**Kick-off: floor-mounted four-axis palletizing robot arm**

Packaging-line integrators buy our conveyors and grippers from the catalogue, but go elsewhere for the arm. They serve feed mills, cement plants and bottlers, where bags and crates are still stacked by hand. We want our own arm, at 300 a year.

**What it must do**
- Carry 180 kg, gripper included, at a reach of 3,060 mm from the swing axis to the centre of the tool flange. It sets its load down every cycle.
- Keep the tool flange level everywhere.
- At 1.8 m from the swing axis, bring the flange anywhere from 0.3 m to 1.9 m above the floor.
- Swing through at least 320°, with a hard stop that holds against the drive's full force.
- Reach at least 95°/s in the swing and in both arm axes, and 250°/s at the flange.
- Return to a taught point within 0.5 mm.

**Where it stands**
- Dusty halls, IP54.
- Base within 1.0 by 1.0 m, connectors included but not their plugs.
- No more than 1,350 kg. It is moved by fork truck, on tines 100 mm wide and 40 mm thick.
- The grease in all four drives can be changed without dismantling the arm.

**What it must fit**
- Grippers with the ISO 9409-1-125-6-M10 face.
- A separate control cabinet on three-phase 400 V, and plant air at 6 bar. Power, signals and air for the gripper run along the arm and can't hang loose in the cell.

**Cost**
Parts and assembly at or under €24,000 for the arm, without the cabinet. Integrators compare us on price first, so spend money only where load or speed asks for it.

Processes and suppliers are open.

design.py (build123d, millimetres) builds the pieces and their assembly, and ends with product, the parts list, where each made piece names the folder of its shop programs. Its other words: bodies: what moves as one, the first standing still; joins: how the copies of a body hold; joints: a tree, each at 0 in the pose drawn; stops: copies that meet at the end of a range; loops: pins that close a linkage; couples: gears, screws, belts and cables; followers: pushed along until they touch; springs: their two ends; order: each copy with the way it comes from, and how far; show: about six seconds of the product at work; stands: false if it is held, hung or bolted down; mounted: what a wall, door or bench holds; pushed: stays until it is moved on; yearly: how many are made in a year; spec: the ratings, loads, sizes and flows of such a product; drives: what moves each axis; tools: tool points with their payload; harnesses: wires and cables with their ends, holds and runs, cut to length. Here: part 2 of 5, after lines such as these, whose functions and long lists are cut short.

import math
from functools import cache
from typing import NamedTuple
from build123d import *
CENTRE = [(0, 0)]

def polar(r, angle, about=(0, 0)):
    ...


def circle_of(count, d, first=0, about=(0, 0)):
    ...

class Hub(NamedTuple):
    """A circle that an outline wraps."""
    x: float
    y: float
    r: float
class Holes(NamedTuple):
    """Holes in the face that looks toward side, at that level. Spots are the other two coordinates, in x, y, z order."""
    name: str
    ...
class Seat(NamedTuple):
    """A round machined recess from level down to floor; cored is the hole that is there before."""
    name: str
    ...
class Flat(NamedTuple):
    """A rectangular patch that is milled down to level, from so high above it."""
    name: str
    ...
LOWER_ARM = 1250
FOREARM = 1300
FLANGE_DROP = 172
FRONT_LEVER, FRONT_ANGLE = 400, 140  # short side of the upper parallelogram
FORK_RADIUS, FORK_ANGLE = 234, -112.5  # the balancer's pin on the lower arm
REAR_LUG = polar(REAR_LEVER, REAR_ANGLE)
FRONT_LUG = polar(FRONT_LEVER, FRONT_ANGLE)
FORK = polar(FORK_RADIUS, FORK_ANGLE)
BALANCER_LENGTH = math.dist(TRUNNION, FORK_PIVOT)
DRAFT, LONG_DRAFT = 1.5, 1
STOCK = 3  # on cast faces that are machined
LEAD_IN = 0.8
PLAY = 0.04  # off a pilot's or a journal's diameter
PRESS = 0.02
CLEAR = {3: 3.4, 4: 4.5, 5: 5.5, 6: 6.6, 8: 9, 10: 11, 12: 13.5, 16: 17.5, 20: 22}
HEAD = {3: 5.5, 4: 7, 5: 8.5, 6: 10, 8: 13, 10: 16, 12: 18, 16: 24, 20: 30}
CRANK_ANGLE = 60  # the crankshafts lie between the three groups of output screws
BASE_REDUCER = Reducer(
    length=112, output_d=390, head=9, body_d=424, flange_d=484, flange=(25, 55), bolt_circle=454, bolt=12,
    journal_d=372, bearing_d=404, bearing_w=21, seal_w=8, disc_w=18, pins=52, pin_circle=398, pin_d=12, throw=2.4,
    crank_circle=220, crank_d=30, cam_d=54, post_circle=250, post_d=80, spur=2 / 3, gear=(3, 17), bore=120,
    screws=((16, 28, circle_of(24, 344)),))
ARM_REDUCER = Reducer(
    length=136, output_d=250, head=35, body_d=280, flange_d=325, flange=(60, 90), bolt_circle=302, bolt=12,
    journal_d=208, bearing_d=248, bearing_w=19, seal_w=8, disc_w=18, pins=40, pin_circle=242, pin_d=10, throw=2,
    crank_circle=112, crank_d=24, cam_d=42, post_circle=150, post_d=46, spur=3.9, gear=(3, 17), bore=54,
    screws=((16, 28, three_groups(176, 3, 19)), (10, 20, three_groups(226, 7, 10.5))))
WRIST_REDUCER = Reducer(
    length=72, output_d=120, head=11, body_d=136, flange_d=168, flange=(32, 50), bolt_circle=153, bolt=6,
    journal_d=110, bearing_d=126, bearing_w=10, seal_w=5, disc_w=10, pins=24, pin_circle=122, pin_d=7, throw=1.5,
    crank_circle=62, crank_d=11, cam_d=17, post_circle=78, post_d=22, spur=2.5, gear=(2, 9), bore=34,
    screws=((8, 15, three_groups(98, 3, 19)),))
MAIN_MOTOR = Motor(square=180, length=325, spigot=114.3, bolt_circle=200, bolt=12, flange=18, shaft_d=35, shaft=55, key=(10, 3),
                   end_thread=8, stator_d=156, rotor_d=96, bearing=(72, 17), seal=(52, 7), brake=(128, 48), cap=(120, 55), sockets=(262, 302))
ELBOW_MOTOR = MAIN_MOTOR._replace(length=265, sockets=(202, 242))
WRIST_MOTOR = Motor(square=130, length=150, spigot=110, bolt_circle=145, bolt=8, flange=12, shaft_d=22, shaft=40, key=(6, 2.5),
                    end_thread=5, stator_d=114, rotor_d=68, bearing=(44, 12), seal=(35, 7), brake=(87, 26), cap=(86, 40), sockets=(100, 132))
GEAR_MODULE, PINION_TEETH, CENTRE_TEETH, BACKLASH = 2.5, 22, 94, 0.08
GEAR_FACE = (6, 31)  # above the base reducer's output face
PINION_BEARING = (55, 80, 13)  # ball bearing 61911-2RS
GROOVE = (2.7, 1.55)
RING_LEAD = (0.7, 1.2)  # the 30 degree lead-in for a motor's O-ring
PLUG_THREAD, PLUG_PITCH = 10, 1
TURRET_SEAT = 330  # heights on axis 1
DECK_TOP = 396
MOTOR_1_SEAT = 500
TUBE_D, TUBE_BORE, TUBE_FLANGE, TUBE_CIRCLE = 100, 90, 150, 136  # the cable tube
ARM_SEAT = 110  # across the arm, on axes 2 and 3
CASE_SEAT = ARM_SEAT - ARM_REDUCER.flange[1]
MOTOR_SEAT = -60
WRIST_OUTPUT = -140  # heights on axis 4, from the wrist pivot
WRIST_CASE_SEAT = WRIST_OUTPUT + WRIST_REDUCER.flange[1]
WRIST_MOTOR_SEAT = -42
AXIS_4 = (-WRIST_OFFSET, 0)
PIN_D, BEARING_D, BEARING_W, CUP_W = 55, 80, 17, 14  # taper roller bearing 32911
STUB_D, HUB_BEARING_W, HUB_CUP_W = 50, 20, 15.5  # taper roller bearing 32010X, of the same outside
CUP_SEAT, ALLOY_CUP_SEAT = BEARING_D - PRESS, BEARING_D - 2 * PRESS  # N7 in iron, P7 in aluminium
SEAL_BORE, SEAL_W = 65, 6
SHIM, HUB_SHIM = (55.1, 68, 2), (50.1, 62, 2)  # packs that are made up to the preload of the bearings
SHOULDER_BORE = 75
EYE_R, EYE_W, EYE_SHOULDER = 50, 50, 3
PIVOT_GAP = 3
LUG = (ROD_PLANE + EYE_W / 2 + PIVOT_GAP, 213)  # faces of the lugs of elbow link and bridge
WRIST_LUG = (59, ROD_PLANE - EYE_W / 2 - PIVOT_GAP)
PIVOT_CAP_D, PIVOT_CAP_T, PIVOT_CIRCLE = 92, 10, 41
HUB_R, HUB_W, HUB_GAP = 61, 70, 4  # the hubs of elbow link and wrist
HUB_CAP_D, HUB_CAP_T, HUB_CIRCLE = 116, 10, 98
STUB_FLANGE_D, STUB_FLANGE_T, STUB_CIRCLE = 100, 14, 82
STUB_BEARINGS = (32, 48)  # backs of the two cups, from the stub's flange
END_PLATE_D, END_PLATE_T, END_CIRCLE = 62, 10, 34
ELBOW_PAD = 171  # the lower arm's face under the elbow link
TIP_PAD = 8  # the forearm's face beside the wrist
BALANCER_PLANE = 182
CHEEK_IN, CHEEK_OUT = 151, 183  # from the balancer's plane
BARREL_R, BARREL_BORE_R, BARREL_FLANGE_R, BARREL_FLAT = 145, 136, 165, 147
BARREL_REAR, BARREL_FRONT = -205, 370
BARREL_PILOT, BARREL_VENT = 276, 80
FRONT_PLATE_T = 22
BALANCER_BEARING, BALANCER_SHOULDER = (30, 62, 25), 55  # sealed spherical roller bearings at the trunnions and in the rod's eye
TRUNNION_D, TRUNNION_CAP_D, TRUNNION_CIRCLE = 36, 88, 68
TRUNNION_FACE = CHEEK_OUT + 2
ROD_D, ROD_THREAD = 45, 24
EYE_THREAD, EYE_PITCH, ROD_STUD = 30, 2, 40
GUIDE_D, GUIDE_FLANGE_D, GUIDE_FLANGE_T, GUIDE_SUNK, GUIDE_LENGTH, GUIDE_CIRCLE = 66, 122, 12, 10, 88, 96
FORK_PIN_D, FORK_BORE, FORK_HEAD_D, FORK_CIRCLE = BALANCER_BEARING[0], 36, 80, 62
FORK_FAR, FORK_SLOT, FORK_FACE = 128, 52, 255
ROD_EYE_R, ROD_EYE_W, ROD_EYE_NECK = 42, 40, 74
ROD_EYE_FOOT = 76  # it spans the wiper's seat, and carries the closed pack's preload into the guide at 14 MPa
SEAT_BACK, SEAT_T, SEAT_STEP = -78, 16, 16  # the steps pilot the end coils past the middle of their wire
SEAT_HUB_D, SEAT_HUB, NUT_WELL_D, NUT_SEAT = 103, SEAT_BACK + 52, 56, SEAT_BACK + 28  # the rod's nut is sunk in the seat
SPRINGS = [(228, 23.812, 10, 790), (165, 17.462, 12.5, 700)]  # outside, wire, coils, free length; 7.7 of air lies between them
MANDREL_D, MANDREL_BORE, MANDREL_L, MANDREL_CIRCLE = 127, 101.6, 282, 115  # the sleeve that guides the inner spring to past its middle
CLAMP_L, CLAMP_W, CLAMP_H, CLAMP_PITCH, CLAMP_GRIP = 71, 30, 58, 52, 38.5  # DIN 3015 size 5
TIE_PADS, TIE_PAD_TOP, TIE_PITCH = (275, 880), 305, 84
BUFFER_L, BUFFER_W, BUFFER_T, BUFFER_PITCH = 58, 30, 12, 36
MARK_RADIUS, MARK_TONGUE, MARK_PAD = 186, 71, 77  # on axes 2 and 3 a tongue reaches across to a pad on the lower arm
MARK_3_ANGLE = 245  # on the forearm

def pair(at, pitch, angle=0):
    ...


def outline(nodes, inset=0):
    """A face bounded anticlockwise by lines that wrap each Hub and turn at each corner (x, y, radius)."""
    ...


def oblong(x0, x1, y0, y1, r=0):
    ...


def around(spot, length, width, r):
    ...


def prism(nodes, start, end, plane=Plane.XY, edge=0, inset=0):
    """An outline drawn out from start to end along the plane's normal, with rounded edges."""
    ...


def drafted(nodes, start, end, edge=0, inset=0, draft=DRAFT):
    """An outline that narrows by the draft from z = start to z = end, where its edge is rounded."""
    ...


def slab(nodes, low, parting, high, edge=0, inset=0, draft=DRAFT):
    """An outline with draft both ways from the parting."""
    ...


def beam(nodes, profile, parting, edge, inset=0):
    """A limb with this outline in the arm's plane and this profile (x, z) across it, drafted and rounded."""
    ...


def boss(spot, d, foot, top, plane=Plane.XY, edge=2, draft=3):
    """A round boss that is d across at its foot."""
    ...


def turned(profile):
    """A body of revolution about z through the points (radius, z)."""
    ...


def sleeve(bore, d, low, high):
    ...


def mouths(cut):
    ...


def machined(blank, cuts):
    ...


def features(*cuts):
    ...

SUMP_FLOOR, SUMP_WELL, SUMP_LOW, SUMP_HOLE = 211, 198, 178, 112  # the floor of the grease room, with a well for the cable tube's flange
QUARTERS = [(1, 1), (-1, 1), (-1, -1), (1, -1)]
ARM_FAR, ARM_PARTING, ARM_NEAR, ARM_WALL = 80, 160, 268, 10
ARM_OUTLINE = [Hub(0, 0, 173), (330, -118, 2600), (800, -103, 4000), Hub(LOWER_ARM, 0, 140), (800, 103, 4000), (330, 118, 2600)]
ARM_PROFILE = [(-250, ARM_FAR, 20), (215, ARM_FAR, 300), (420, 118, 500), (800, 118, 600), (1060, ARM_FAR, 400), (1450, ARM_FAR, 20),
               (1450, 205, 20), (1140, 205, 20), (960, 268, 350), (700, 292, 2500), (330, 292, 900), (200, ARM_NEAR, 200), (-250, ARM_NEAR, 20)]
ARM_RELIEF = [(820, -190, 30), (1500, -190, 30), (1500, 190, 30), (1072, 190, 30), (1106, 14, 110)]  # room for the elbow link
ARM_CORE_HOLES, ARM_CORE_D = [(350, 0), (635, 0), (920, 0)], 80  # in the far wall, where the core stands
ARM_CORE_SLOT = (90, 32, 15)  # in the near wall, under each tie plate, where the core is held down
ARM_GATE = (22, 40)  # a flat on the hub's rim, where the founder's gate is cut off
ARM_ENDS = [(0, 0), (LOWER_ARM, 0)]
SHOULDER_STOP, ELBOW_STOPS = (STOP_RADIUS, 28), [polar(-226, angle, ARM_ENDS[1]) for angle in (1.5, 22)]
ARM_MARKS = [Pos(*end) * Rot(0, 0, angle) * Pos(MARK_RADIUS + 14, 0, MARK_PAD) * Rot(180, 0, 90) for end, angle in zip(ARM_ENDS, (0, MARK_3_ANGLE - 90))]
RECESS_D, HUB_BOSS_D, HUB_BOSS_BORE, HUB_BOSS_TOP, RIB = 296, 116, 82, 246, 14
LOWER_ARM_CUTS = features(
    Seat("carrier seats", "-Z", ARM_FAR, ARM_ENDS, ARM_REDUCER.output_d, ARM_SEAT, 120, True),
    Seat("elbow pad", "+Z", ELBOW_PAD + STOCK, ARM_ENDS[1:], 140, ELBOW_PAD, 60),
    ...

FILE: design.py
@cache
def lower_arm_outside():
    fork = [Hub(*FORK, 49), (*polar(184, FORK_ANGLE + 17), 50), Hub(*polar(146, FORK_ANGLE + 42), 20), Hub(*polar(146, FORK_ANGLE - 42), 20), (*polar(184, FORK_ANGLE - 17), 50)]
    with BuildPart() as rib:  # it rises from the boss to the rim
        add(drafted(oblong(45, 160, -RIB / 2 - 2, RIB / 2 + 2, 7), ELBOW_PAD - 1, ARM_NEAR + 5))
        split(bisect_by=Plane((RECESS_D / 2, 0, ARM_NEAR - 3), z_dir=(HUB_BOSS_TOP - ARM_NEAR - 3, 0, (RECESS_D - HUB_BOSS_D) / 2)), keep=Keep.BOTTOM)
        fillet(rib.faces().sort_by(Axis.Z)[-1].edges(), 3)
    with BuildPart() as recess:
        add(boss((0, 0), RECESS_D, ARM_NEAR + 5, ELBOW_PAD, edge=10))
        add(boss((0, 0), HUB_BOSS_D + 6, ELBOW_PAD - 1, HUB_BOSS_TOP, edge=5, draft=2), mode=Mode.SUBTRACT)
        add([Rot(0, 0, CRANK_ANGLE + turn) * rib.part for turn in (0, 120, 240)], mode=Mode.SUBTRACT)
        add(boss((0, 0), HUB_BOSS_BORE, HUB_BOSS_TOP + 1, ELBOW_PAD - 8, edge=6))
    with BuildPart() as arm:
        add(beam(ARM_OUTLINE, ARM_PROFILE, ARM_PARTING, 12))
        add(slab(fork, FORK_FAR, ARM_PARTING, ARM_NEAR - 1, 5))
        add(slab(around((3.8 - ARM_OUTLINE[0].r, 0), 8, ARM_GATE[0] + 4, 2), ARM_PARTING - ARM_GATE[1] / 2 - 2, ARM_PARTING, ARM_PARTING + ARM_GATE[1] / 2 + 2, draft=LONG_DRAFT))
        add(recess.part, mode=Mode.SUBTRACT)
        add(drafted(ARM_RELIEF, 300, ELBOW_PAD, 8, draft=3), mode=Mode.SUBTRACT)
        add(boss(ARM_ENDS[1], 132, ELBOW_PAD - 1, ELBOW_PAD + STOCK, edge=0))
        add(boss(ARM_ENDS[1], 62, ELBOW_PAD + STOCK, ELBOW_PAD - 10, edge=0), mode=Mode.SUBTRACT)
        add([boss(spot, 46, 272, TIE_PAD_TOP, edge=3) for spot in LOWER_ARM_CUTS["tie plate screws"].spots])
        add([boss(spot, 60, 100, 28, edge=5, draft=2) for spot in (SHOULDER_STOP, *ELBOW_STOPS)])
        add([mark * drafted(around((0, 0), 22, 34, 4), -14, 0, draft=5) for mark in ARM_MARKS])
        for end in ARM_ENDS:
            add(boss(end, ARM_REDUCER.output_d - 2 * STOCK + 2, ARM_FAR - 1, ARM_SEAT - STOCK, edge=0, draft=2), mode=Mode.SUBTRACT)
            add(boss(end, 132, ARM_SEAT - STOCK - 1, ARM_SEAT + 18, edge=8, draft=5), mode=Mode.SUBTRACT)
    return arm.part


def lower_arm_openings():
    return ([boss(spot, ARM_CORE_D, ARM_PARTING, 55, edge=0) for spot in ARM_CORE_HOLES]
            + [drafted(around((x, 0), *ARM_CORE_SLOT), ARM_NEAR - 20, TIE_PAD_TOP + 10) for x in TIE_PADS])


@cache
def lower_arm_room():
    with BuildPart() as room:
        add(beam(ARM_OUTLINE, ARM_PROFILE, ARM_PARTING, 8, ARM_WALL))
        add(sleeve(0, 2 * ARM_OUTLINE[0].r - 18, 0, 400), mode=Mode.SUBTRACT)
        add(prism(ARM_RELIEF, ELBOW_PAD - ARM_WALL - 2, 400, inset=-ARM_WALL + 2), mode=Mode.SUBTRACT)
        add(Pos(*ARM_ENDS[1]) * sleeve(0, 2 * ARM_OUTLINE[3].r, 0, 400), mode=Mode.SUBTRACT)
        add([Pos(*spot) * sleeve(0, 56, 0, 400) for spot in (SHOULDER_STOP, *ELBOW_STOPS)], mode=Mode.SUBTRACT)  # the posts run through to the near wall
        add(lower_arm_openings())
    return room.part


def fork_slot():
    with BuildPart() as slot:
        with BuildSketch(Plane.XY.offset(BALANCER_PLANE)):
            with Locations(FORK):
                Circle(150)
            Circle(ARM_OUTLINE[0].r + 3, mode=Mode.SUBTRACT)
        extrude(amount=FORK_SLOT / 2, both=True)
    return slot.part


def make_lower_arm():
    with BuildPart() as arm:
        add(lower_arm_outside())
        add([lower_arm_room(), fork_slot()], mode=Mode.SUBTRACT)
    return machined(arm.part, LOWER_ARM_CUTS)


# ---------------------------------------------------------------- forearm
FORE_NEAR, FORE_PARTING, FORE_FAR, FORE_WALL = 17, -30, -140, 9
TIP = (-FOREARM, 0)
FORE_OUTLINE = [Hub(0, 0, 170), (-560, 153, 6000), Hub(*TIP, 62), (-1090, -30, 800), (-620, -50, 3000)]
FORE_PROFILE = [(-1400, -72, 15), (-1130, -72, 900), (-330, FORE_FAR, 900), (220, FORE_FAR, 15),
                (220, FORE_NEAR, 15), (-850, FORE_NEAR, 2500), (-1180, TIP_PAD - 3, 1500), (-1400, TIP_PAD - 3, 15)]
HATCH, HATCH_SIZE = (-345, 40), (136, 82)
HATCH_SCREWS = [(56 * a, 29 * b) for a, b in QUARTERS]
HATCH_PAD = FORE_NEAR + 4
BLOCK, BLOCK_TOP, BLOCK_FACE = (-226, 4), 62, -55
BLOCK_WINDOW = around(BLOCK, 34, 62, 10)
FORE_GATE = (-530, 151, FORE_PARTING)  # the flat where the founder's gate is cut off
FORE_CORE_HOLES = [((-680, 40), 64), ((-1040, 26), 44)]
OPEN_STOP, OPEN_STOP_END = (216, 20, 46), 232  # the seat of the buffer for the open elbow
FORE_MARK = Rot(0, 0, MARK_3_ANGLE) * Pos(MARK_RADIUS + 3, 0, FORE_PARTING)  # the root of its tongue
FORE_BRACKET, FORE_BRACKET_TURN = (-158, 122, -148), -12  # the pad for the bracket of the loom's clamp
FORE_CLAMPS = {"middle": ((-520, 10), 0, -138), "tip": ((-900, 8), 22, -104)}  # places, turns and pad heights
FOREARM_CUTS = features(
    Seat("case seat", "+Z", CASE_SEAT + STOCK, CENTRE, ARM_REDUCER.flange_d + 5, CASE_SEAT, ARM_REDUCER.body_d - 2 * STOCK),
    Seat("case pilot", "+Z", CASE_SEAT, CENTRE, ARM_REDUCER.body_d, -30, ARM_REDUCER.body_d - 2 * STOCK - 4, True),
    Seat("motor pilot", "-Z", MOTOR_SEAT, CENTRE, ELBOW_MOTOR.spigot, -30, ELBOW_MOTOR.spigot - 2 * STOCK - 3, True, RING_LEAD),
    Holes("case screws", "+Z", CASE_SEAT, ARM_REDUCER.case_spots, 12, 30, "tap"),
    Seat("motor seat", "-Z", MOTOR_SEAT - STOCK, CENTRE, 244, MOTOR_SEAT, ELBOW_MOTOR.spigot - 2 * STOCK),
    Holes("motor screws", "-Z", MOTOR_SEAT, ELBOW_MOTOR.spots, 12, 20, "tap"),
    Holes("grease ports", "-Z", MOTOR_SEAT, pair((0, 0), 218, 90), PLUG_THREAD, 30, "tap through", pitch=PLUG_PITCH),
    Seat("tip pad", "+Z", TIP_PAD + STOCK, [TIP], 120, TIP_PAD, 56),
    Seat("stub seat", "+Z", TIP_PAD, [TIP], STUB_FLANGE_D, TIP_PAD - STUB_FLANGE_T, 52, True),
    Holes("stub screws", "+Z", TIP_PAD - STUB_FLANGE_T, circle_of(8, STUB_CIRCLE, 0, TIP), 8, 22, "tap"),
    Holes("hatch screws", "+Z", HATCH_PAD, [(HATCH[0] + x, HATCH[1] + y) for x, y in HATCH_SCREWS], 6, 14, "tap through"),
    Flat("buffer seat", "+Z", FORE_NEAR + 3, [(BLOCK[0], BLOCK_FACE - 11)], (126, 22), BLOCK_TOP - FORE_NEAR),
    Flat("open buffer seat", "+Z", OPEN_STOP[2] - BUFFER_L / 2 - 1, [(OPEN_STOP[0], OPEN_STOP[1] - 11)], (90, 22), BUFFER_L + 2),
    Holes("buffer screws", "-Y", BLOCK_FACE, pair((BLOCK[0], 42), BUFFER_PITCH), 6, 15, "tap"),
    Holes("open buffer screws", "-Y", OPEN_STOP[1], pair(OPEN_STOP[::2], BUFFER_PITCH, 90), 6, 15, "tap"),
    Holes("bracket screws", "-Z", FORE_BRACKET[2], pair(FORE_BRACKET[:2], 36, FORE_BRACKET_TURN + 180), 6, 20, "tap through"),
    *[Holes(f"{name} clamp screws", "-Z", top, pair(spot, CLAMP_PITCH, 90 + turn), 6, 28, "tap through") for name, (spot, turn, top) in FORE_CLAMPS.items()],
)


@cache
def forearm_outside():
    with BuildPart() as arm:
        add(beam(FORE_OUTLINE, FORE_PROFILE, FORE_PARTING, 11))
        add(boss((0, 0), ARM_REDUCER.flange_d + 2, 0, CASE_SEAT + STOCK, edge=0, draft=2))
        add(boss(TIP, 116, -12, TIP_PAD + STOCK, edge=0, draft=2))
        add(drafted(around(HATCH, HATCH_SIZE[0] + 4, HATCH_SIZE[1] + 4, 12), FORE_NEAR - 2, HATCH_PAD, draft=10))
        add(drafted(around(BLOCK, 76, 104, 16), FORE_NEAR - 2, BLOCK_TOP, 7, draft=6))
        add(drafted(around((BLOCK[0], BLOCK_FACE + 6), 84, 20, 8), FORE_NEAR - 2, BLOCK_TOP - 1, 4))
        add([Pos(*spot) * Rot(0, 0, turn) * drafted(around((0, 0), 38, 80, 8), top + 19, top, draft=5) for spot, turn, top in FORE_CLAMPS.values()])
        add(Pos(*FORE_BRACKET[:2]) * Rot(0, 0, FORE_BRACKET_TURN) * drafted(around((0, 0), 66, 32, 8), FORE_BRACKET[2] + 12, FORE_BRACKET[2], draft=5))
        add(slab([(140, -40, 10), (OPEN_STOP_END + 1, 10, 10), (OPEN_STOP_END + 1, 64, 10), (100, 125, 10)], FORE_PARTING - 6, FORE_PARTING, FORE_NEAR - 7, 5))
        add(drafted(oblong(184, OPEN_STOP_END, OPEN_STOP[1] - 6, 60, 5), FORE_PARTING, OPEN_STOP[2] + BUFFER_L / 2, 2))
        add(prism(around(FORE_GATE[::2], 38, 24, 2), -FORE_GATE[1], 6 - FORE_GATE[1], Plane.XZ, edge=1))
        add(FORE_MARK * slab(oblong(-22, 0, -15, 15, 5), -12, 0, MARK_TONGUE - FORE_PARTING))
        add(boss((0, 0), ARM_REDUCER.body_d - 2 * STOCK, CASE_SEAT + STOCK, -30, edge=0, draft=DRAFT), mode=Mode.SUBTRACT)
        add(boss((0, 0), 306, FORE_FAR - 1, MOTOR_SEAT - STOCK, edge=10, draft=2), mode=Mode.SUBTRACT)
        add(boss((0, 0), ELBOW_MOTOR.spigot - 2 * STOCK, MOTOR_SEAT - STOCK, -30, edge=0), mode=Mode.SUBTRACT)
        add(boss(TIP, 58, TIP_PAD + STOCK, FORE_PARTING + 2, edge=6), mode=Mode.SUBTRACT)
        add(boss(TIP, 92, -73, FORE_PARTING - 8, edge=8), mode=Mode.SUBTRACT)
    return arm.part


@cache
def forearm_room():
    with BuildPart() as room:
        add(beam(FORE_OUTLINE, FORE_PROFILE, FORE_PARTING, 6, FORE_WALL))
        add(sleeve(0, 2 * FORE_OUTLINE[0].r - 2, -200, 100), mode=Mode.SUBTRACT)
        add(Pos(*TIP) * sleeve(0, 2 * FORE_OUTLINE[2].r, -200, 100), mode=Mode.SUBTRACT)
        add(prism(around(BLOCK, 124, 400, 0), FORE_NEAR - 24, BLOCK_TOP), mode=Mode.SUBTRACT)  # a thicker wall under the stop
        add([drafted(around(HATCH, 96, 54, 16), FORE_PARTING, 60), drafted(BLOCK_WINDOW, FORE_PARTING, BLOCK_TOP + 25)])
        add([boss(spot, d, FORE_PARTING, -160, edge=0, draft=DRAFT) for spot, d in FORE_CORE_HOLES])
    return room.part


def make_forearm():
    with BuildPart() as arm:
        add(forearm_outside())
        add(forearm_room(), mode=Mode.SUBTRACT)
    return machined(arm.part, FOREARM_CUTS)


# ---------------------------------------------------------------- elbow link
LINK_FAR, LINK_PARTING, LINK_NEAR = ELBOW_PAD + HUB_GAP, 194, 211
LINK_HUB = LINK_FAR + HUB_W
LINK_OUTLINE = [Hub(0, 0, HUB_R + 6), (250, 134, 700), Hub(*REAR_LUG, EYE_R), (130, 196, 1100), Hub(*FRONT_LUG, EYE_R), (-170, 95, 900)]
LINK_LEG = [Hub(0, 0, HUB_R + 5), (22, 112, 80), (-166, 232, 14), (-238, 150, 14), (-170, 97, 300)]
LINK_WEB = [(74, 22, 10), (244, 148, 700), (478, 262, 14), (462, 308, 14), (132, 183, 700), (-100, 222, 14), (-60, 130, 20)]
LINK_WINDOW = [(54, 140, 8), (100, 176, 8), (4, 184, 6)]
LINK_BRACKET = (-208, 226)
LINK_CUTS = features(
    Seat("hub far face", "-Z", LINK_FAR - STOCK, CENTRE, 2 * HUB_R + 8, LINK_FAR, SHOULDER_BORE - 2 * STOCK),
    Seat("lug far faces", "-Z", LUG[0] - STOCK, [REAR_LUG, FRONT_LUG], 104, LUG[0], PIN_D - 2 * STOCK),
    Seat("far bearing seat", "-Z", LINK_FAR, CENTRE, CUP_SEAT, ELBOW_PAD + STUB_BEARINGS[0], SHOULDER_BORE - 2 * STOCK, True),
    Seat("hub near face", "+Z", LINK_HUB + STOCK, CENTRE, 2 * HUB_R + 8, LINK_HUB, SHOULDER_BORE - 2 * STOCK),
    Seat("lug near faces", "+Z", LUG[1] + STOCK, [REAR_LUG, FRONT_LUG], 104, LUG[1], PIN_D - 2 * STOCK),
    Seat("near bearing seat", "+Z", LINK_HUB, CENTRE, CUP_SEAT, ELBOW_PAD + STUB_BEARINGS[1], SHOULDER_BORE - 2 * STOCK, True),
    Seat("shoulder", "+Z", ELBOW_PAD + STUB_BEARINGS[1], CENTRE, SHOULDER_BORE, ELBOW_PAD + STUB_BEARINGS[0] - 1, SHOULDER_BORE - 2 * STOCK),
    Seat("pin bores", "+Z", LUG[1], [REAR_LUG, FRONT_LUG], PIN_D, LUG[0] - 0.5, PIN_D - 2 * STOCK, True),
    Holes("cap screws", "+Z", LINK_HUB, circle_of(6, HUB_CIRCLE, 30), 6, 15, "tap"),
    Holes("bracket screws", "+Z", LINK_NEAR, pair(LINK_BRACKET, 36, 45), 6, LINK_NEAR - LINK_FAR - 2, "tap through"),
)


@cache
def elbow_link_outside():
    with BuildPart() as leg:  # the front leg is thicker, and runs out toward its lug
        add(drafted(LINK_LEG, LINK_PARTING, LINK_HUB - 10, 6))
        ramp = Plane((*polar(215, FRONT_ANGLE), LINK_HUB - 10), z_dir=(*polar(0.42, FRONT_ANGLE), 1))
        split(bisect_by=ramp, keep=Keep.BOTTOM)
    with BuildPart() as link:
        add(slab(LINK_OUTLINE, LINK_FAR + 2, LINK_PARTING, LINK_NEAR, 4))
        add([drafted(LINK_WEB, LINK_PARTING + a * 18, LINK_PARTING + a * 7, 3, draft=8) for a in (1, -1)], mode=Mode.SUBTRACT)
        add([drafted(LINK_WINDOW, LINK_PARTING + a * 8, LINK_PARTING, draft=5) for a in (1, -1)], mode=Mode.SUBTRACT)
        add(leg.part)
        add([boss((0, 0), 2 * HUB_R + 3, LINK_PARTING, top, edge=0, draft=DRAFT) for top in (LINK_HUB + STOCK, LINK_FAR - STOCK)])
        for lug in (REAR_LUG, FRONT_LUG):
            add([boss(lug, 2 * EYE_R - 2, LINK_PARTING, top, edge=0, draft=DRAFT) for top in (LUG[1] + STOCK, LUG[0] - STOCK)])
    return link.part


def elbow_link_cores():
    lugs = [Pos(*lug) * sleeve(0, PIN_D - 2 * STOCK, LUG[0] - STOCK, LUG[1] + STOCK) for lug in (REAR_LUG, FRONT_LUG)]
    return [sleeve(0, SHOULDER_BORE - 2 * STOCK, LINK_FAR - STOCK, LINK_HUB + STOCK), *lugs]


def make_elbow_link():
    return machined(elbow_link_outside() - elbow_link_cores(), LINK_CUTS)


# ---------------------------------------------------------------- levelling rods
UPPER_BAR, UPPER_T, UPPER_BOSS = 58, 40, 82  # height, thickness, first boss
UPPER_BOSSES = [(UPPER_BOSS + k * (FOREARM - 2 * UPPER_BOSS) / 4, 0) for k in range(5)]
REAR_T, ROD_WEB = 46, 14
REAR_BOSSES = [(98, -32), (LOWER_ARM / 2, -118), (LOWER_ARM - 98, -32)]


def rod_cuts(length, bosses, thick):
    eyes, cored = [(0, 0), (length, 0)], SHOULDER_BORE - 2 * STOCK
    return features(
        *[cut for side, a in (("+Z", 1), ("-Z", -1)) for cut in (
            Seat(f"eye faces {side}", side, a * (EYE_W / 2 + STOCK), eyes, 2 * EYE_R + 6, a * EYE_W / 2, cored),
            Seat(f"bearing seats {side}", side, a * EYE_W / 2, eyes, CUP_SEAT, a * EYE_SHOULDER / 2, cored, True))],
        Seat("shoulders", "+Z", EYE_SHOULDER / 2, eyes, SHOULDER_BORE, -EYE_SHOULDER, cored),
        Holes("lifting threads", "+Z", thick / 2 + 2, bosses, 10, thick + 4, "tap through"),
    )


UPPER_ROD_CUTS = rod_cuts(FOREARM, UPPER_BOSSES, UPPER_T)
REAR_ROD_CUTS = rod_cuts(LOWER_ARM, REAR_BOSSES, REAR_T)


def rod_outside(nodes, length, thick, pockets, bosses):
    with BuildPart() as rod:
        add(slab(nodes, -thick / 2, 0, thick / 2, 4))
        for a in (1, -1):
            add([drafted(pocket, a * (thick / 2 + 1), a * ROD_WEB / 2, 5, draft=6) for pocket in pockets], mode=Mode.SUBTRACT)
            add([boss((x, 0), 2 * EYE_R - 3, 0, a * (EYE_W / 2 + STOCK), edge=0, draft=DRAFT) for x in (0, length)])
            add([boss(spot, 36, a * (thick / 2 - 1), a * (thick / 2 + 2), edge=0, draft=25) for spot in bosses])
    return rod.part


def rod_cores(length):
    return [Pos(x, 0) * sleeve(0, SHOULDER_BORE - 2 * STOCK, -EYE_W / 2 - STOCK, EYE_W / 2 + STOCK) for x in (0, length)]


def upper_rod_outside():
    half = UPPER_BAR / 2 + 2
    nodes = [Hub(0, 0, EYE_R), (95, -half, 250), (FOREARM - 95, -half, 250), Hub(FOREARM, 0, EYE_R), (FOREARM - 95, half, 250), (95, half, 250)]
    pockets = [oblong(a + 28, b - 28, 10 - half, half - 10, 14) for (a, _), (b, _) in zip(UPPER_BOSSES, UPPER_BOSSES[1:])]
    return rod_outside(nodes, FOREARM, UPPER_T, pockets, UPPER_BOSSES)


def rear_rod_outside():
    def mirrored(nodes):
        return [(LOWER_ARM - x, y, r) for x, y, r in nodes[::-1]]

    back, belly = [(110, -74, 300), (430, -166, 1300)], [(115, 0, 350), (380, -72, 1400)]
    pocket = [(134, -70, 18), (428, -154, 800), (580, -154, 26), (580, -84, 26), (378, -84, 1200), (148, -22, 18)]
    nodes = [Hub(0, 0, EYE_R), *back, *mirrored(back), Hub(LOWER_ARM, 0, EYE_R), *mirrored(belly)[::-1], *belly[::-1]]
    return rod_outside(nodes, LOWER_ARM, REAR_T, [pocket, mirrored(pocket)], REAR_BOSSES)


def make_upper_rod():
    return machined(upper_rod_outside() - rod_cores(FOREARM), UPPER_ROD_CUTS)


def make_rear_rod():
    return machined(rear_rod_outside() - rod_cores(LOWER_ARM), REAR_ROD_CUTS)


# ---------------------------------------------------------------- wrist housing
DRUM_R, WRIST_FLOOR, WRIST_WALL, WRIST_NECK_D = 104, -60, 10, 176
WRIST_HUB = (TIP_PAD + HUB_GAP, TIP_PAD + HUB_GAP + HUB_W)
WRIST_PLAN = [Hub(*AXIS_4, DRUM_R), (90, -70, 24), (90, 70, 24)]
WRIST_SIDE = [(-370, WRIST_FLOOR, 0), (3, WRIST_FLOOR, 0), (35, 48, 0), (FRONT_LUG[0] + 28, FRONT_LUG[1] + 38, 0), (-330, 200, 0), (-370, 200, 0)]
WRIST_OPEN = [(-WRIST_LUG[0] - 3, 320, 0), (-WRIST_LUG[0] - 3, 175, 50), (40, 112, 25), (58, 34, 20), (130, 32, 0), (130, 320, 0)]
WRIST_ROOM = [(-370, WRIST_MOTOR_SEAT + STOCK, 0), (-83, WRIST_MOTOR_SEAT + STOCK, 8), (-83, 34, 3), (30, 34, 0), (30, 110, 20), (-250, 340, 20), (-370, 340, 0)]
TIP_ROOM = [(-75, -110, 0), (130, -110, 0), (130, 150, 0), (-153, 150, 0), (-93, 37, 0), (-93, 9, 0), (-78, 9, 0), (-75, 3, 0)]  # for the forearm, also when it hangs past plumb
WRIST_WINDOW = [(-198, -2, 20), (-86, -2, 5), (-86, 33, 5), (-198, 128, 28)]
WRIST_CLAMP, WRIST_CLAMP_LEAN = (-108, 98, -22), 18
WRIST_VENT = (AXIS_4[0], -58)  # lets the old grease out from between reducer and motor
WRIST_MARK = (AXIS_4[0] - 90, 0, -99)
TOOL_BRACKET, TOOL_PAD = (-344, 28, -18), (45, 55)
WRIST_CUTS = features(
    Seat("neck", "-Z", WRIST_CASE_SEAT - STOCK, [AXIS_4], 186, WRIST_CASE_SEAT, WRIST_REDUCER.body_d - 2 * STOCK),
    Seat("case pilot", "-Z", WRIST_CASE_SEAT, [AXIS_4], WRIST_REDUCER.body_d, -66, WRIST_REDUCER.body_d - 2 * STOCK, True),
    Seat("motor pilot", "+Z", WRIST_MOTOR_SEAT, [AXIS_4], WRIST_MOTOR.spigot, -66, WRIST_MOTOR.spigot - 2 * STOCK, True, RING_LEAD),
    Holes("case screws", "-Z", WRIST_CASE_SEAT, circle_of(16, WRIST_REDUCER.bolt_circle, 11.25, AXIS_4), 6, 15, "tap"),
    Seat("motor seat", "+Z", WRIST_MOTOR_SEAT + STOCK + 2, [AXIS_4], 176, WRIST_MOTOR_SEAT, WRIST_MOTOR.spigot - 2 * STOCK),
    Holes("motor screws", "+Z", WRIST_MOTOR_SEAT, circle_of(4, WRIST_MOTOR.bolt_circle, 45, AXIS_4), 8, 16, "tap"),
    Seat("hub near face", "-Y", -WRIST_HUB[1] - STOCK, CENTRE, 2 * HUB_R + 4, -WRIST_HUB[1], SHOULDER_BORE - 2 * STOCK),
    Seat("near bearing seat", "-Y", -WRIST_HUB[1], CENTRE, ALLOY_CUP_SEAT, -TIP_PAD - STUB_BEARINGS[1], SHOULDER_BORE - 2 * STOCK, True),
    Seat("shoulder", "-Y", -TIP_PAD - STUB_BEARINGS[1], CENTRE, SHOULDER_BORE, 1 - TIP_PAD - STUB_BEARINGS[0], SHOULDER_BORE - 2 * STOCK),
    Holes("cap screws", "-Y", -WRIST_HUB[1], circle_of(6, HUB_CIRCLE, 30), 6, 15, "tap"),
    Seat("lug near face", "-Y", -WRIST_LUG[1] - STOCK - 1, [FRONT_LUG], 108, -WRIST_LUG[1], PIN_D - 2 * STOCK),
    Seat("pin bore", "-Y", -WRIST_LUG[1], [FRONT_LUG], PIN_D, STOCK + 1 - WRIST_LUG[0], PIN_D - 2 * STOCK, True),
    Holes("accessory screws", "-Y", -104, [(-190, z) for z in (-18, -38)], 6, 12, "tap"),
    Holes("rear accessory screws", "-Y", -96, [(-112, z) for z in (-18, -38)], 6, 12, "tap"),
    Seat("hub far face", "+Y", STOCK - WRIST_HUB[0], CENTRE, 2 * HUB_R + 4, -WRIST_HUB[0], SHOULDER_BORE - 2 * STOCK),
    Seat("far bearing seat", "+Y", -WRIST_HUB[0], CENTRE, ALLOY_CUP_SEAT, -TIP_PAD - STUB_BEARINGS[0], SHOULDER_BORE - 2 * STOCK, True),
    Seat("lug far face", "+Y", STOCK - WRIST_LUG[0], [FRONT_LUG], 102, -WRIST_LUG[0], PIN_D - 2 * STOCK),
    Holes("clamp screws", "+Y", WRIST_CLAMP[1], pair(WRIST_CLAMP[::2], CLAMP_PITCH, 90 - WRIST_CLAMP_LEAN), 6, 15, "tap"),
    Holes("grease port", "+Y", DRUM_R + 2, [WRIST_VENT], PLUG_THREAD, 10, "tap", pitch=PLUG_PITCH),
    Holes("grease way", "+Y", DRUM_R - 8, [WRIST_VENT], 8, 43),
    Flat("bracket seat", "-X", TOOL_BRACKET[0], [(16, TOOL_BRACKET[2])], (58, 66)),
    Holes("bracket screws", "-X", TOOL_BRACKET[0], pair(TOOL_BRACKET[1:], 30, 90), 6, 22, "tap through"),
)


@cache
def wrist_shell():
    """It has draft to both sides of the upright plane through axis 4."""
    with BuildPart() as shell:
        add(drafted(WRIST_PLAN, WRIST_FLOOR - 1, 310))
        add(Plane.XZ * slab(WRIST_SIDE, -130, 0, 130, draft=LONG_DRAFT), mode=Mode.INTERSECT)
        under = [e for f in shell.faces() if f.normal_at().Z < -0.9 for e in f.edges()]
        fillet([e for e in under if under.count(e) == 1 and e.center().X < 0], 7)
    return shell.part


@cache
def wrist_room():
    """The motor's room, before and above the cross wall."""
    return drafted(WRIST_PLAN, WRIST_MOTOR_SEAT, 350, inset=WRIST_WALL + 0.5) & Plane.XZ * slab(WRIST_ROOM, -130, 0, 130, draft=LONG_DRAFT)


def wrist_bores():
    """As cored: the hub's, the lug's, and those on axis 4."""
    case, motor = WRIST_REDUCER.body_d / 2 - STOCK, WRIST_MOTOR.spigot / 2 - STOCK
    return [boss((0, 0), SHOULDER_BORE - 2 * STOCK + 2, 0, WRIST_HUB[1] + 25, Plane.XZ, 0, LONG_DRAFT), boss(FRONT_LUG, PIN_D - STOCK, 0, WRIST_LUG[1] + 25, Plane.XZ, 0, LONG_DRAFT),
            Pos(*AXIS_4) * turned([(0, -100), (case, -100), (case, -66), (motor, -65.5), (motor, 0), (0, 0)])]


@cache
def wrist_casting():
    side = Plane.XZ
    with BuildPart() as pad:  # for the tool bracket; its cast bevel outlasts the milling
        add(side * slab(oblong(TOOL_BRACKET[0] - STOCK, -322, TOOL_BRACKET[2] - 29, TOOL_BRACKET[2] + 29), -39, 0, 7))
        add(mouths(WRIST_CUTS["bracket seat"])[0] * drafted(around((0, 0), *TOOL_PAD, 0), -25, STOCK + 1, inset=-25, draft=45), mode=Mode.INTERSECT)
    with BuildPart() as wrist:
        add(wrist_shell())
        add(boss(WRIST_CLAMP[::2], 70, -84, -WRIST_CLAMP[1], side, 0))
        add(pad.part)
        for room in (wrist_room(), prism(WRIST_OPEN, -400, 100, Plane.YZ), side * drafted(TIP_ROOM, -105, WRIST_HUB[0] + 4), side * drafted(WRIST_WINDOW, 65, 105)):
            add(room, mode=Mode.SUBTRACT)
        for spot, d, (far, near) in (((0, 0), 2 * HUB_R, WRIST_HUB), (FRONT_LUG, 2 * EYE_R - 3, WRIST_LUG)):
            add(boss(spot, d, far - STOCK, near + STOCK, side, 0, LONG_DRAFT))
            add(boss(spot, d, far - STOCK, near + STOCK, side, 0, -LONG_DRAFT) & wrist_room())  # inside the wall the draft runs the other way
        add(Pos(*AXIS_4) * turned([(0, WRIST_CASE_SEAT - STOCK), (WRIST_NECK_D / 2, WRIST_CASE_SEAT - STOCK), (89, WRIST_FLOOR - 6), (96, WRIST_FLOOR + 3), (0, WRIST_FLOOR + 3)]))
        add([side * slab(around((x, -28), 28, 48, 13), top - 20, top - 11, top, 2) for x, top in ((-190, 104), (-112, 96))])
        add(boss(WRIST_VENT, 24, -84, -DRUM_R - 2, side, 0))
        add(prism([(WRIST_MARK[0], 8, 0), (WRIST_MARK[0], -8, 0), (WRIST_MARK[0] + 6, -14, 0), (WRIST_MARK[0] + 6, 14, 0)], WRIST_CASE_SEAT - STOCK, WRIST_FLOOR))
        add(wrist_bores(), mode=Mode.SUBTRACT)
    return wrist.part


def make_wrist_housing():
    return machined(wrist_casting(), WRIST_CUTS)

# ---------------------------------------------------------------- balancer barrel: z toward the rod's eye, y along the trunnions
BARREL_SCREWS = [polar(150, end + turn) for end in (0, 180) for turn in (-40, 0, 40)]
BARREL_PAD = CHEEK_IN - 4  # clear of the cast cheeks: the trunnions' shoulders locate the barrel
BARREL_SEAT, BARREL_BOSS = BARREL_PAD - BALANCER_BEARING[2], 118  # the bearing's shoulder, and the end of its boss
BARREL_TURNING = features(
    Seat("front face", "+Z", BARREL_FRONT + STOCK, CENTRE, 2 * BARREL_FLANGE_R + 6, BARREL_FRONT, 2 * BARREL_BORE_R),
    Seat("pilot", "+Z", BARREL_FRONT, CENTRE, BARREL_PILOT, BARREL_FRONT - 8, 2 * BARREL_BORE_R, True),
)
BARREL_CUTS = features(
    Holes("plate screws", "+Z", BARREL_FRONT, BARREL_SCREWS, 12, 24, "tap"),
    *[cut for side, a in (("+Y", 1), ("-Y", -1)) for cut in (
        Seat(f"pad {side}", side, a * (BARREL_PAD + STOCK), CENTRE, 104, a * BARREL_PAD),
        Seat(f"way out {side}", side, a * BARREL_PAD, CENTRE, 50, a * (BARREL_BOSS - 1)),
        Seat(f"bearing seat {side}", side, a * BARREL_PAD, CENTRE, BALANCER_BEARING[1] - PRESS, a * BARREL_SEAT, 50, True))],
)


@cache
def barrel_outside():
    flange = BARREL_FRONT - 36
    with BuildPart() as barrel:
        add(turned([(0, BARREL_REAR - 2.5), (BARREL_R, BARREL_REAR - 2.5), (BARREL_R, flange - 10), (BARREL_FLANGE_R, flange),
                    (BARREL_FLANGE_R, BARREL_FRONT + STOCK), (0, BARREL_FRONT + STOCK)]))
        fillet(barrel.edges().filter_by(GeomType.CIRCLE).sort_by(Axis.Z)[0], 16)
        add(Plane.XZ * slab(oblong(-200, 200, BARREL_REAR - 2.2, 500), -BARREL_FLAT, 0, BARREL_FLAT, draft=LONG_DRAFT), mode=Mode.INTERSECT)
        add([boss((0, 0), 94, a * 130, a * (BARREL_PAD + STOCK), Plane.XZ, 0) for a in (1, -1)])
    return barrel.part


@cache
def barrel_room():
    with BuildPart() as room:
        add(sleeve(0, 2 * BARREL_BORE_R, BARREL_REAR + 11, BARREL_FRONT + STOCK))
        fillet(room.edges().filter_by(GeomType.CIRCLE).sort_by(Axis.Z)[0], 8)
        add(sleeve(0, BARREL_VENT, BARREL_REAR - 4, 0))
        add([boss((0, 0), 94, a * BARREL_R, a * BARREL_BOSS, Plane.XZ, 2, 10) for a in (1, -1)], mode=Mode.SUBTRACT)
    return room.part


def make_barrel():
    return machined(barrel_outside() - barrel_room(), BARREL_TURNING | BARREL_CUTS)


# ---------------------------------------------------------------- turned pieces: profiles are (radius, z)
def chamfered(profile, c, only_at):
    """A stepped profile, drawn anticlockwise, with its square outer corners broken: all, or those at one level."""
    points = []
    for before, point, after in zip(profile[-1:] + profile, profile, profile[1:] + profile[:1]):
        a, b = Vector(*point) - Vector(*before), Vector(*after) - Vector(*point)
        if point[0] and only_at in (None, point[1]) and a.normalized().cross(b.normalized()).Z > 0.99:
            points += [(p.X, p.Y) for p in (Vector(*point) - a.normalized() * c, Vector(*point) + b.normalized() * c)]
        else:
            points.append(point)
    return points


def stepped(outside, inside=(), c=LEAD_IN, only_at=None):
    """The profile of steps (diameter, from z, to z), each list from the bottom up; a gap between two steps is a cone."""
    bore = [(d / 2, z) for d, *ends in inside for z in ends] or [(0, outside[0][1]), (0, outside[-1][2])]
    return chamfered([(d / 2, z) for d, *ends in outside for z in ends] + bore[::-1], c, only_at)


def counterbored(name, level, spots, thread, depth, side="+Z"):
    return Holes(name, side, level, spots, CLEAR[thread], depth, counterbore=(HEAD[thread] + 1.5, thread))


CONE_BACK = EYE_SHOULDER / 2 + BEARING_W
SPACER_END = EYE_W / 2 + PIVOT_GAP
PIN_COLLAR = (SPACER_END + CONE_BACK, 2 * SPACER_END)  # between the inner bearing and the lug; the seal runs on it
NIP = 0.3  # a pin ends so far short of its lug's face, so that the cap clamps the lug against the collar
LONG_PIN, SHORT_PIN = (PIN_COLLAR[1] + high - low - NIP for low, high in (LUG, WRIST_LUG))
PIVOT_SPOTS = circle_of(6, PIVOT_CIRCLE, 30)
SHIM_SEAT = SPACER_END - SHIM[2]
SPACER = stepped([(SEAL_BORE, CONE_BACK, SHIM_SEAT)], [(PIN_D + 0.2, CONE_BACK, SHIM_SEAT)], 0.5)
PIVOT_CAP = stepped([(PIVOT_CAP_D, 0, PIVOT_CAP_T)])
PIVOT_CAP_CUTS = features(counterbored("screws", PIVOT_CAP_T, PIVOT_SPOTS, 6, PIVOT_CAP_T), Holes("grease port", "+Z", PIVOT_CAP_T, CENTRE, 6, PIVOT_CAP_T, "tap through"))
HUB_CAP = stepped([(BEARING_D - 2 * PLAY, -2, 0), (HUB_CAP_D, 0, HUB_CAP_T)], [(END_PLATE_D + 6, -2, HUB_CAP_T - 3), (0, HUB_CAP_T - 3, HUB_CAP_T)], 0.5)
HUB_CAP_CUTS = features(counterbored("screws", HUB_CAP_T, circle_of(6, HUB_CIRCLE, 30), 6, HUB_CAP_T))
STUB_SHOULDER, STUB_END = STUB_BEARINGS[0] - HUB_BEARING_W, STUB_BEARINGS[1] + HUB_BEARING_W + HUB_SHIM[2]
STUB = stepped([(STUB_FLANGE_D - PLAY, -STUB_FLANGE_T, 0), (SEAL_BORE, 0, STUB_SHOULDER), (STUB_D + PRESS, STUB_SHOULDER, STUB_END)])
END_SPOTS = circle_of(6, END_CIRCLE)
STUB_CUTS = features(counterbored("flange screws", 0, circle_of(8, STUB_CIRCLE), 8, STUB_FLANGE_T), Holes("end screws", "+Z", STUB_END, END_SPOTS, 6, 15, "tap"))
END_PLATE = stepped([(END_PLATE_D, 0, END_PLATE_T)], c=0.5)
END_PLATE_CUTS = features(counterbored("screws", END_PLATE_T, END_SPOTS, 6, END_PLATE_T))


def pin_steps(length):
    """The cones are pressed on the first; the last slides into the lug."""
    return [(PIN_D + PRESS, 0, PIN_COLLAR[0]), (SEAL_BORE, *PIN_COLLAR), (PIN_D - PRESS, PIN_COLLAR[1], length)]


def pin_profile(length):
    return stepped(pin_steps(length), c=1)


def pin_cuts(length):
    return features(
        Holes("eye end screws", "-Z", 0, PIVOT_SPOTS, 6, 14, "tap"),
        Holes("lug end screws", "+Z", length, PIVOT_SPOTS, 6, 14, "tap"),
        Holes("eye end grease way", "-Z", 0, CENTRE, 8, length / 2 + 1),
        Holes("lug end grease way", "+Z", length, CENTRE, 8, length / 2 + 1),
        Holes("grease outlet", "+X", PIN_D / 2 + PRESS, [(0, SPACER_END)], 4, PIN_D / 2),
    )


def make_pivot_pin():
    return machined(turned(pin_profile(LONG_PIN)), pin_cuts(LONG_PIN))


def make_wrist_pin():
    return machined(turned(pin_profile(SHORT_PIN)), pin_cuts(SHORT_PIN))


def make_pivot_spacer():
    return turned(SPACER)


def make_pivot_cap():
    return machined(turned(PIVOT_CAP), PIVOT_CAP_CUTS)


def make_hub_cap():
    return machined(turned(HUB_CAP), HUB_CAP_CUTS)


def make_stub_shaft():
    return machined(turned(STUB), STUB_CUTS)


def make_end_plate():
    return machined(turned(END_PLATE), END_PLATE_CUTS)


# The tool's face is ISO 9409-1-125-6-M10, with its rim turned to h8; z runs down from the reducer's output face.
FLANGE_T, FLANGE_BODY_D, FLANGE_D = FLANGE_DROP + WRIST_OUTPUT, 156, 160
TOOL_FLANGE = stepped([(FLANGE_BODY_D, -9, FLANGE_T - 11), (FLANGE_D - PLAY, FLANGE_T - 11, FLANGE_T)],
                      [(WRIST_REDUCER.output_d, -9, 0), (0, 0, FLANGE_T - 8), (80, FLANGE_T - 8, FLANGE_T)])
MARK_LEVEL, FLANGE_PORT = 5, 45
TOOL_FLANGE_CUTS = features(
    Holes("carrier screws", "+Z", FLANGE_T, WRIST_REDUCER.screws[0][2], CLEAR[8], FLANGE_T, counterbore=(14, 14)),
    Holes("tool screws", "+Z", FLANGE_T, circle_of(6, 125, 30), 10, 15, "tap"),
    Holes("tool dowel", "+Z", FLANGE_T, [polar(62.5, 60)], 10, 10, "ream"),
    Holes("grease way", "-Z", 0, [polar(40, FLANGE_PORT)], 6, MARK_LEVEL + 4, "blind"),
    Holes("grease port", "+X", FLANGE_BODY_D / 2, [(0, MARK_LEVEL + 4)], PLUG_THREAD, 10, "tap", pitch=PLUG_PITCH, turn=FLANGE_PORT),
    Holes("grease bore", "+X", FLANGE_BODY_D / 2 - 10, [(0, MARK_LEVEL + 4)], 6, 33, "blind", turn=FLANGE_PORT),
    Flat("mark seat", "+Y", FLANGE_BODY_D / 2 - 1, [(0, -5)], (50, 50)),
)

TUBE_LENGTH = DECK_TOP + 14 - TURRET_SEAT + BASE_REDUCER.length
TUBE_SEALS = (12, TUBE_LENGTH - 21)
TUBE_TAIL = SUMP_LOW - 4 - TURRET_SEAT + BASE_REDUCER.length  # it runs in the base's seal
TUBE_WAIST = (TUBE_BORE - 4, TUBE_TAIL + 95, TUBE_LENGTH - 95)  # left as cored where the boring bar doesn't reach
CABLE_TUBE = stepped([(TUBE_D - 2 * PLAY, TUBE_TAIL, -8), (TUBE_FLANGE, -8, 0), (TUBE_D - 2 * PLAY, 0, TUBE_LENGTH)],
                     [(TUBE_BORE, TUBE_TAIL, TUBE_WAIST[1] - 10), TUBE_WAIST, (TUBE_BORE, TUBE_WAIST[2] + 10, TUBE_LENGTH)], 1.5)
CABLE_TUBE_CUTS = features(Holes("screws", "-Z", -8, circle_of(6, TUBE_CIRCLE, 30), CLEAR[6], 8))

PINION_SHANK, PINION_COLLAR, PINION_NECK = (14, 103), (116, 119), 48  # from the motor's flange; its bearing sits between the two
PINION_D, PINION_JOURNAL = GEAR_MODULE * (PINION_TEETH + 2), PINION_BEARING[0] + PRESS / 2
PINION_FACE = (MOTOR_1_SEAT - TURRET_SEAT - GEAR_FACE[1] - 2, MOTOR_1_SEAT - TURRET_SEAT - GEAR_FACE[0] + 2)
GEAR_GRIP = {8: 40, 5: 20}  # under the head of the screw in a motor's shaft
PINION = stepped([(PINION_BEARING[0] - 1, PINION_SHANK[0], PINION_SHANK[1] - 2), (PINION_JOURNAL, PINION_SHANK[1], PINION_COLLAR[0]), (PINION_D, *PINION_COLLAR),
                  (PINION_NECK, PINION_COLLAR[1], PINION_FACE[0]), (PINION_D, PINION_FACE[0], PINION_FACE[1] - 2), (PINION_D - 8, PINION_FACE[1])],  # the teeth's ends find the mesh
                 [(MAIN_MOTOR.shaft_d, PINION_SHANK[0], MAIN_MOTOR.shaft), (CLEAR[8], MAIN_MOTOR.shaft, MAIN_MOTOR.shaft + GEAR_GRIP[8]),
                  (16, MAIN_MOTOR.shaft + GEAR_GRIP[8], PINION_FACE[1])], 0.5, only_at=PINION_SHANK[0])


def make_tool_flange():
    return machined(turned(TOOL_FLANGE), TOOL_FLANGE_CUTS)


def make_cable_tube():
    with BuildPart() as tube:
        add(turned(CABLE_TUBE))
        add([sleeve(TUBE_D - 2 * GROOVE[1], TUBE_D + 2, z - GROOVE[0] / 2, z + GROOVE[0] / 2) for z in TUBE_SEALS], mode=Mode.SUBTRACT)
    return machined(tube.part, CABLE_TUBE_CUTS)


def gear_outline(teeth, beyond=0):
    """Involute teeth of 20 degrees, the first on +x."""
    pitch = GEAR_MODULE * teeth / 2
    base, root, tip = pitch * math.cos(math.radians(20)), pitch - 1.25 * GEAR_MODULE, pitch + GEAR_MODULE + beyond

    def involute(r):
        return math.tan(math.acos(base / r)) - math.acos(base / r)

    radii = [max(base, root) + (tip - max(base, root)) * k / 4 for k in range(5)]
    flank = [(r, math.degrees((math.pi * GEAR_MODULE / 2 - BACKLASH) / (2 * pitch) + involute(pitch) - involute(r))) for r in radii]
    edges = []
    for k in range(teeth):
        middle, step = 360 * k / teeth, 360 / teeth
        rise, fall = [polar(r, middle - a) for r, a in flank], [polar(r, middle + a) for r, a in flank[::-1]]
        gap = [polar(root, middle + flank[0][1]), polar(root, middle + step - flank[0][1])]
        gap = [fall[-1], *gap, polar(base, middle + step - flank[0][1])] if base > root else gap
        edges += [Edge.make_spline([Vector(p) for p in rise]), Edge.make_line(rise[-1], fall[0]), Edge.make_spline([Vector(p) for p in fall])]
        edges += [Edge.make_line(a, b) for a, b in zip(gap, gap[1:])]
    return Face(Wire(edges))


def keyway(motor, low, high, room=0.3):
    return prism(oblong(0, motor.shaft_d / 2 + motor.key[1] + room, -motor.key[0] / 2, motor.key[0] / 2), low, high)


def make_pinion():
    with BuildPart() as gaps:
        add(sleeve(0, 80, *PINION_FACE))
        extrude(Pos(0, 0, PINION_FACE[0]) * gear_outline(PINION_TEETH, 0.5), amount=40, dir=(0, 0, 1), mode=Mode.SUBTRACT)
    with BuildPart() as pinion:
        add(turned(PINION))
        add([gaps.part, keyway(MAIN_MOTOR, 0, MAIN_MOTOR.shaft - 6)], mode=Mode.SUBTRACT)
    return pinion.part


# ---------------------------------------------------------------- inside the balancer, in the barrel's frame
SPRING_PILOTS = [math.floor(outside - 2 * wire - 1) for outside, wire, _, _ in SPRINGS]
SPRING_BACK = [SEAT_BACK + SEAT_T + k * SEAT_STEP for k in range(2)]
SPRING_FRONT = [BARREL_FRONT - 6 - k * SEAT_STEP for k in range(3)]
PLATE_FACE = BARREL_FRONT + FRONT_PLATE_T
GUIDE_SEAT = PLATE_FACE - GUIDE_SUNK
GUIDE_FACE = GUIDE_SEAT + GUIDE_FLANGE_T
ROD_BUSH, ROD_WIPER = (ROD_D, 50, 30), (ROD_D, 55, 7)
WIPER_SEAT = GUIDE_FACE - ROD_WIPER[2] - 1  # the wiper lies under the face on which the eye rests
CIRCLIP_GROOVE, CIRCLIP_T = (65, 2.15), 2  # DIN 472, 62 x 2
ROD_FRONT = round(BALANCER_LENGTH) - ROD_EYE_NECK
ROD_OUT = BALANCER_LENGTH - ROD_EYE_NECK - ROD_FRONT
FRONT_PLATE = stepped([*[(SPRING_PILOTS[k], SPRING_FRONT[k + 1], SPRING_FRONT[k]) for k in (1, 0)],
                       (BARREL_PILOT - 2 * PLAY, SPRING_FRONT[0], BARREL_FRONT), (2 * BARREL_FLANGE_R, BARREL_FRONT, PLATE_FACE)],
                      [(GUIDE_D, SPRING_FRONT[2], GUIDE_SEAT), (GUIDE_FLANGE_D + 0.5, GUIDE_SEAT, PLATE_FACE)])
FRONT_PLATE_CUTS = features(
    counterbored("barrel screws", PLATE_FACE, BARREL_SCREWS, 12, FRONT_PLATE_T),
    Holes("guide screws", "+Z", GUIDE_SEAT, circle_of(6, GUIDE_CIRCLE), 8, 18, "tap"),
)
GUIDE = stepped([(GUIDE_D - PLAY, GUIDE_FACE - GUIDE_LENGTH, GUIDE_SEAT), (GUIDE_FLANGE_D, GUIDE_SEAT, GUIDE_FACE)],
                [(ROD_BUSH[1], GUIDE_FACE - GUIDE_LENGTH, WIPER_SEAT), (ROD_WIPER[1], WIPER_SEAT, GUIDE_FACE)])
GUIDE_CUTS = features(counterbored("screws", GUIDE_FACE, circle_of(6, GUIDE_CIRCLE), 8, GUIDE_FLANGE_T))
SPRING_SEAT = stepped([(SPRINGS[0][0], SEAT_BACK, SPRING_BACK[0]), (SPRING_PILOTS[0], *SPRING_BACK), (SEAT_HUB_D - 0.2, SPRING_BACK[1], SEAT_HUB)],
                      [(BARREL_VENT + 8, SEAT_BACK, SEAT_BACK + 5), (NUT_WELL_D, SEAT_BACK + 5, NUT_SEAT), (ROD_THREAD + 0.5, NUT_SEAT, SEAT_HUB)])
SPRING_SEAT_CUTS = features(Holes("sleeve screws", "-Z", SEAT_BACK, circle_of(4, MANDREL_CIRCLE), CLEAR[6], SEAT_T + SEAT_STEP, counterbore=(11.5, 8)))
SPRING_SLEEVE = stepped([(MANDREL_D, 0, MANDREL_L - 20), (MANDREL_D - 10, MANDREL_L)],  # the coils slide on over its cone
                        [(SEAT_HUB_D, 0, SEAT_HUB - SPRING_BACK[1] + 2), (MANDREL_BORE, SEAT_HUB - SPRING_BACK[1] + 2, MANDREL_L)], only_at=0)
SPRING_SLEEVE_CUTS = features(Holes("screws", "-Z", 0, circle_of(4, MANDREL_CIRCLE), 6, 18, "tap"))
RELIEF = (27, 5.5, 2.5)  # root, width and corner radius beside the front stud's shoulder
BALANCER_ROD = stepped([(ROD_THREAD, SEAT_BACK, SEAT_HUB), (ROD_D - PLAY, SEAT_HUB, ROD_FRONT), (EYE_THREAD, ROD_FRONT, ROD_FRONT + ROD_STUD)], c=2)
TRUNNION_JOURNAL = (FORK_PIN_D - PRESS, BARREL_SEAT - TRUNNION_FACE, BARREL_PAD + 0.1 - TRUNNION_FACE)
TRUNNION_PIN = stepped([TRUNNION_JOURNAL, (TRUNNION_D - PLAY, TRUNNION_JOURNAL[2], 0), (TRUNNION_CAP_D, 0, PIVOT_CAP_T)], c=0.5)
TRUNNION_CUTS = features(Holes("screws", "+Z", PIVOT_CAP_T, circle_of(4, TRUNNION_CIRCLE), CLEAR[8], PIVOT_CAP_T),
                         Holes("jacking threads", "+Z", PIVOT_CAP_T, circle_of(2, TRUNNION_CIRCLE - 8, 135), 8, PIVOT_CAP_T, "tap through"),
                         Holes("centre", "+Z", PIVOT_CAP_T, CENTRE, 4, 3, "blind"))
# One screw through the fork pin draws a sleeve toward the pin's shoulder, and so clamps the inner ring of the eye's bearing between two spacers
SPACER_FLANGE, SPACER_BACK = ROD_EYE_W / 2 + 0.3, FORK_SLOT / 2 - 2  # from the balancer's plane; the flanges keep the eye from rolling
EYE_SPACER = stepped([(FORK_BORE, BALANCER_BEARING[2] / 2, 16), (BALANCER_SHOULDER - 2, 16, SPACER_FLANGE), (2 * ROD_EYE_R - 9, SPACER_FLANGE, SPACER_BACK)],
                     [(FORK_PIN_D + 0.1, BALANCER_BEARING[2] / 2, SPACER_BACK)], 0.5)
FORK_SHANK = (FORK_BORE - PRESS, BALANCER_PLANE + SPACER_BACK - FORK_FACE, 0)
FORK_JOURNAL = (FORK_PIN_D - PRESS / 2, FORK_FAR + 4 - FORK_FACE, FORK_SHANK[1])
FORK_PIN = stepped([FORK_JOURNAL, FORK_SHANK, (FORK_HEAD_D, 0, PIVOT_CAP_T)], c=0.5)
FORK_PIN_CUTS = features(
    counterbored("screws", PIVOT_CAP_T, circle_of(4, FORK_CIRCLE), 6, PIVOT_CAP_T),
    Holes("jacking threads", "+Z", PIVOT_CAP_T, circle_of(2, FORK_CIRCLE, 45), 6, PIVOT_CAP_T, "tap through"),
    Holes("draw screw", "+Z", PIVOT_CAP_T, CENTRE, CLEAR[10], 70, counterbore=(17.5, 11)),
    Holes("draw screw's way out", "-Z", FORK_JOURNAL[1], CENTRE, CLEAR[10], 70),
)
SLEEVE_TOP, SLEEVE_NUT, SLEEVE_FLATS = BALANCER_PLANE - SPACER_BACK - FORK_FAR, (-13, 2), (30, 10)  # from the fork's far face; the flats' width and height
FORK_SLEEVE = stepped([(FORK_BORE - PRESS, SLEEVE_NUT[0], SLEEVE_TOP)], [(0, *SLEEVE_NUT), (FORK_PIN_D + PRESS, SLEEVE_NUT[1], SLEEVE_TOP)], 0.4)
FORK_SLEEVE_CUTS = features(Holes("thread", "-Z", SLEEVE_NUT[0], CENTRE, 10, SLEEVE_NUT[1] - SLEEVE_NUT[0], "tap through"))
ROD_EYE = [Hub(0, 0, ROD_EYE_R), (-36, ROD_EYE_FOOT / 2, 40), (-ROD_EYE_NECK, ROD_EYE_FOOT / 2, 2), (-ROD_EYE_NECK, -ROD_EYE_FOOT / 2, 2), (-36, -ROD_EYE_FOOT / 2, 40)]
ROD_EYE_CUTS = features(
    Seat("shoulder", "+Z", ROD_EYE_W / 2, CENTRE, BALANCER_SHOULDER, -ROD_EYE_W / 2 - 1, 50),
    Seat("bearing seat", "+Z", ROD_EYE_W / 2, CENTRE, BALANCER_BEARING[1] - PRESS, -BALANCER_BEARING[2] / 2, BALANCER_SHOULDER, True),
    Holes("rod thread", "-X", -ROD_EYE_NECK, CENTRE, EYE_THREAD, ROD_STUD + 8, "tap through", pitch=EYE_PITCH),
    Holes("lock screw", "+Y", ROD_EYE_FOOT / 2, [(-54, 0)], 6, 25, "tap through"),
)


def make_front_plate():
    with BuildPart() as plate:
        add(turned(FRONT_PLATE))
        Box(400, 2 * BARREL_FLAT, 1000, mode=Mode.INTERSECT)
    return machined(plate.part, FRONT_PLATE_CUTS)


def make_rod_guide():
    return machined(turned(GUIDE), GUIDE_CUTS)


def make_spring_seat():
    return machined(turned(SPRING_SEAT), SPRING_SEAT_CUTS)


def make_spring_sleeve():
    return machined(turned(SPRING_SLEEVE), SPRING_SLEEVE_CUTS)


def make_balancer_rod():
    with BuildPart() as rod:
        add(turned(BALANCER_ROD))
        revolve(Plane.XZ * outline(oblong(RELIEF[0] / 2, ROD_D, ROD_FRONT, ROD_FRONT + RELIEF[1], RELIEF[2])), Axis.Z, mode=Mode.SUBTRACT)
    return rod.part
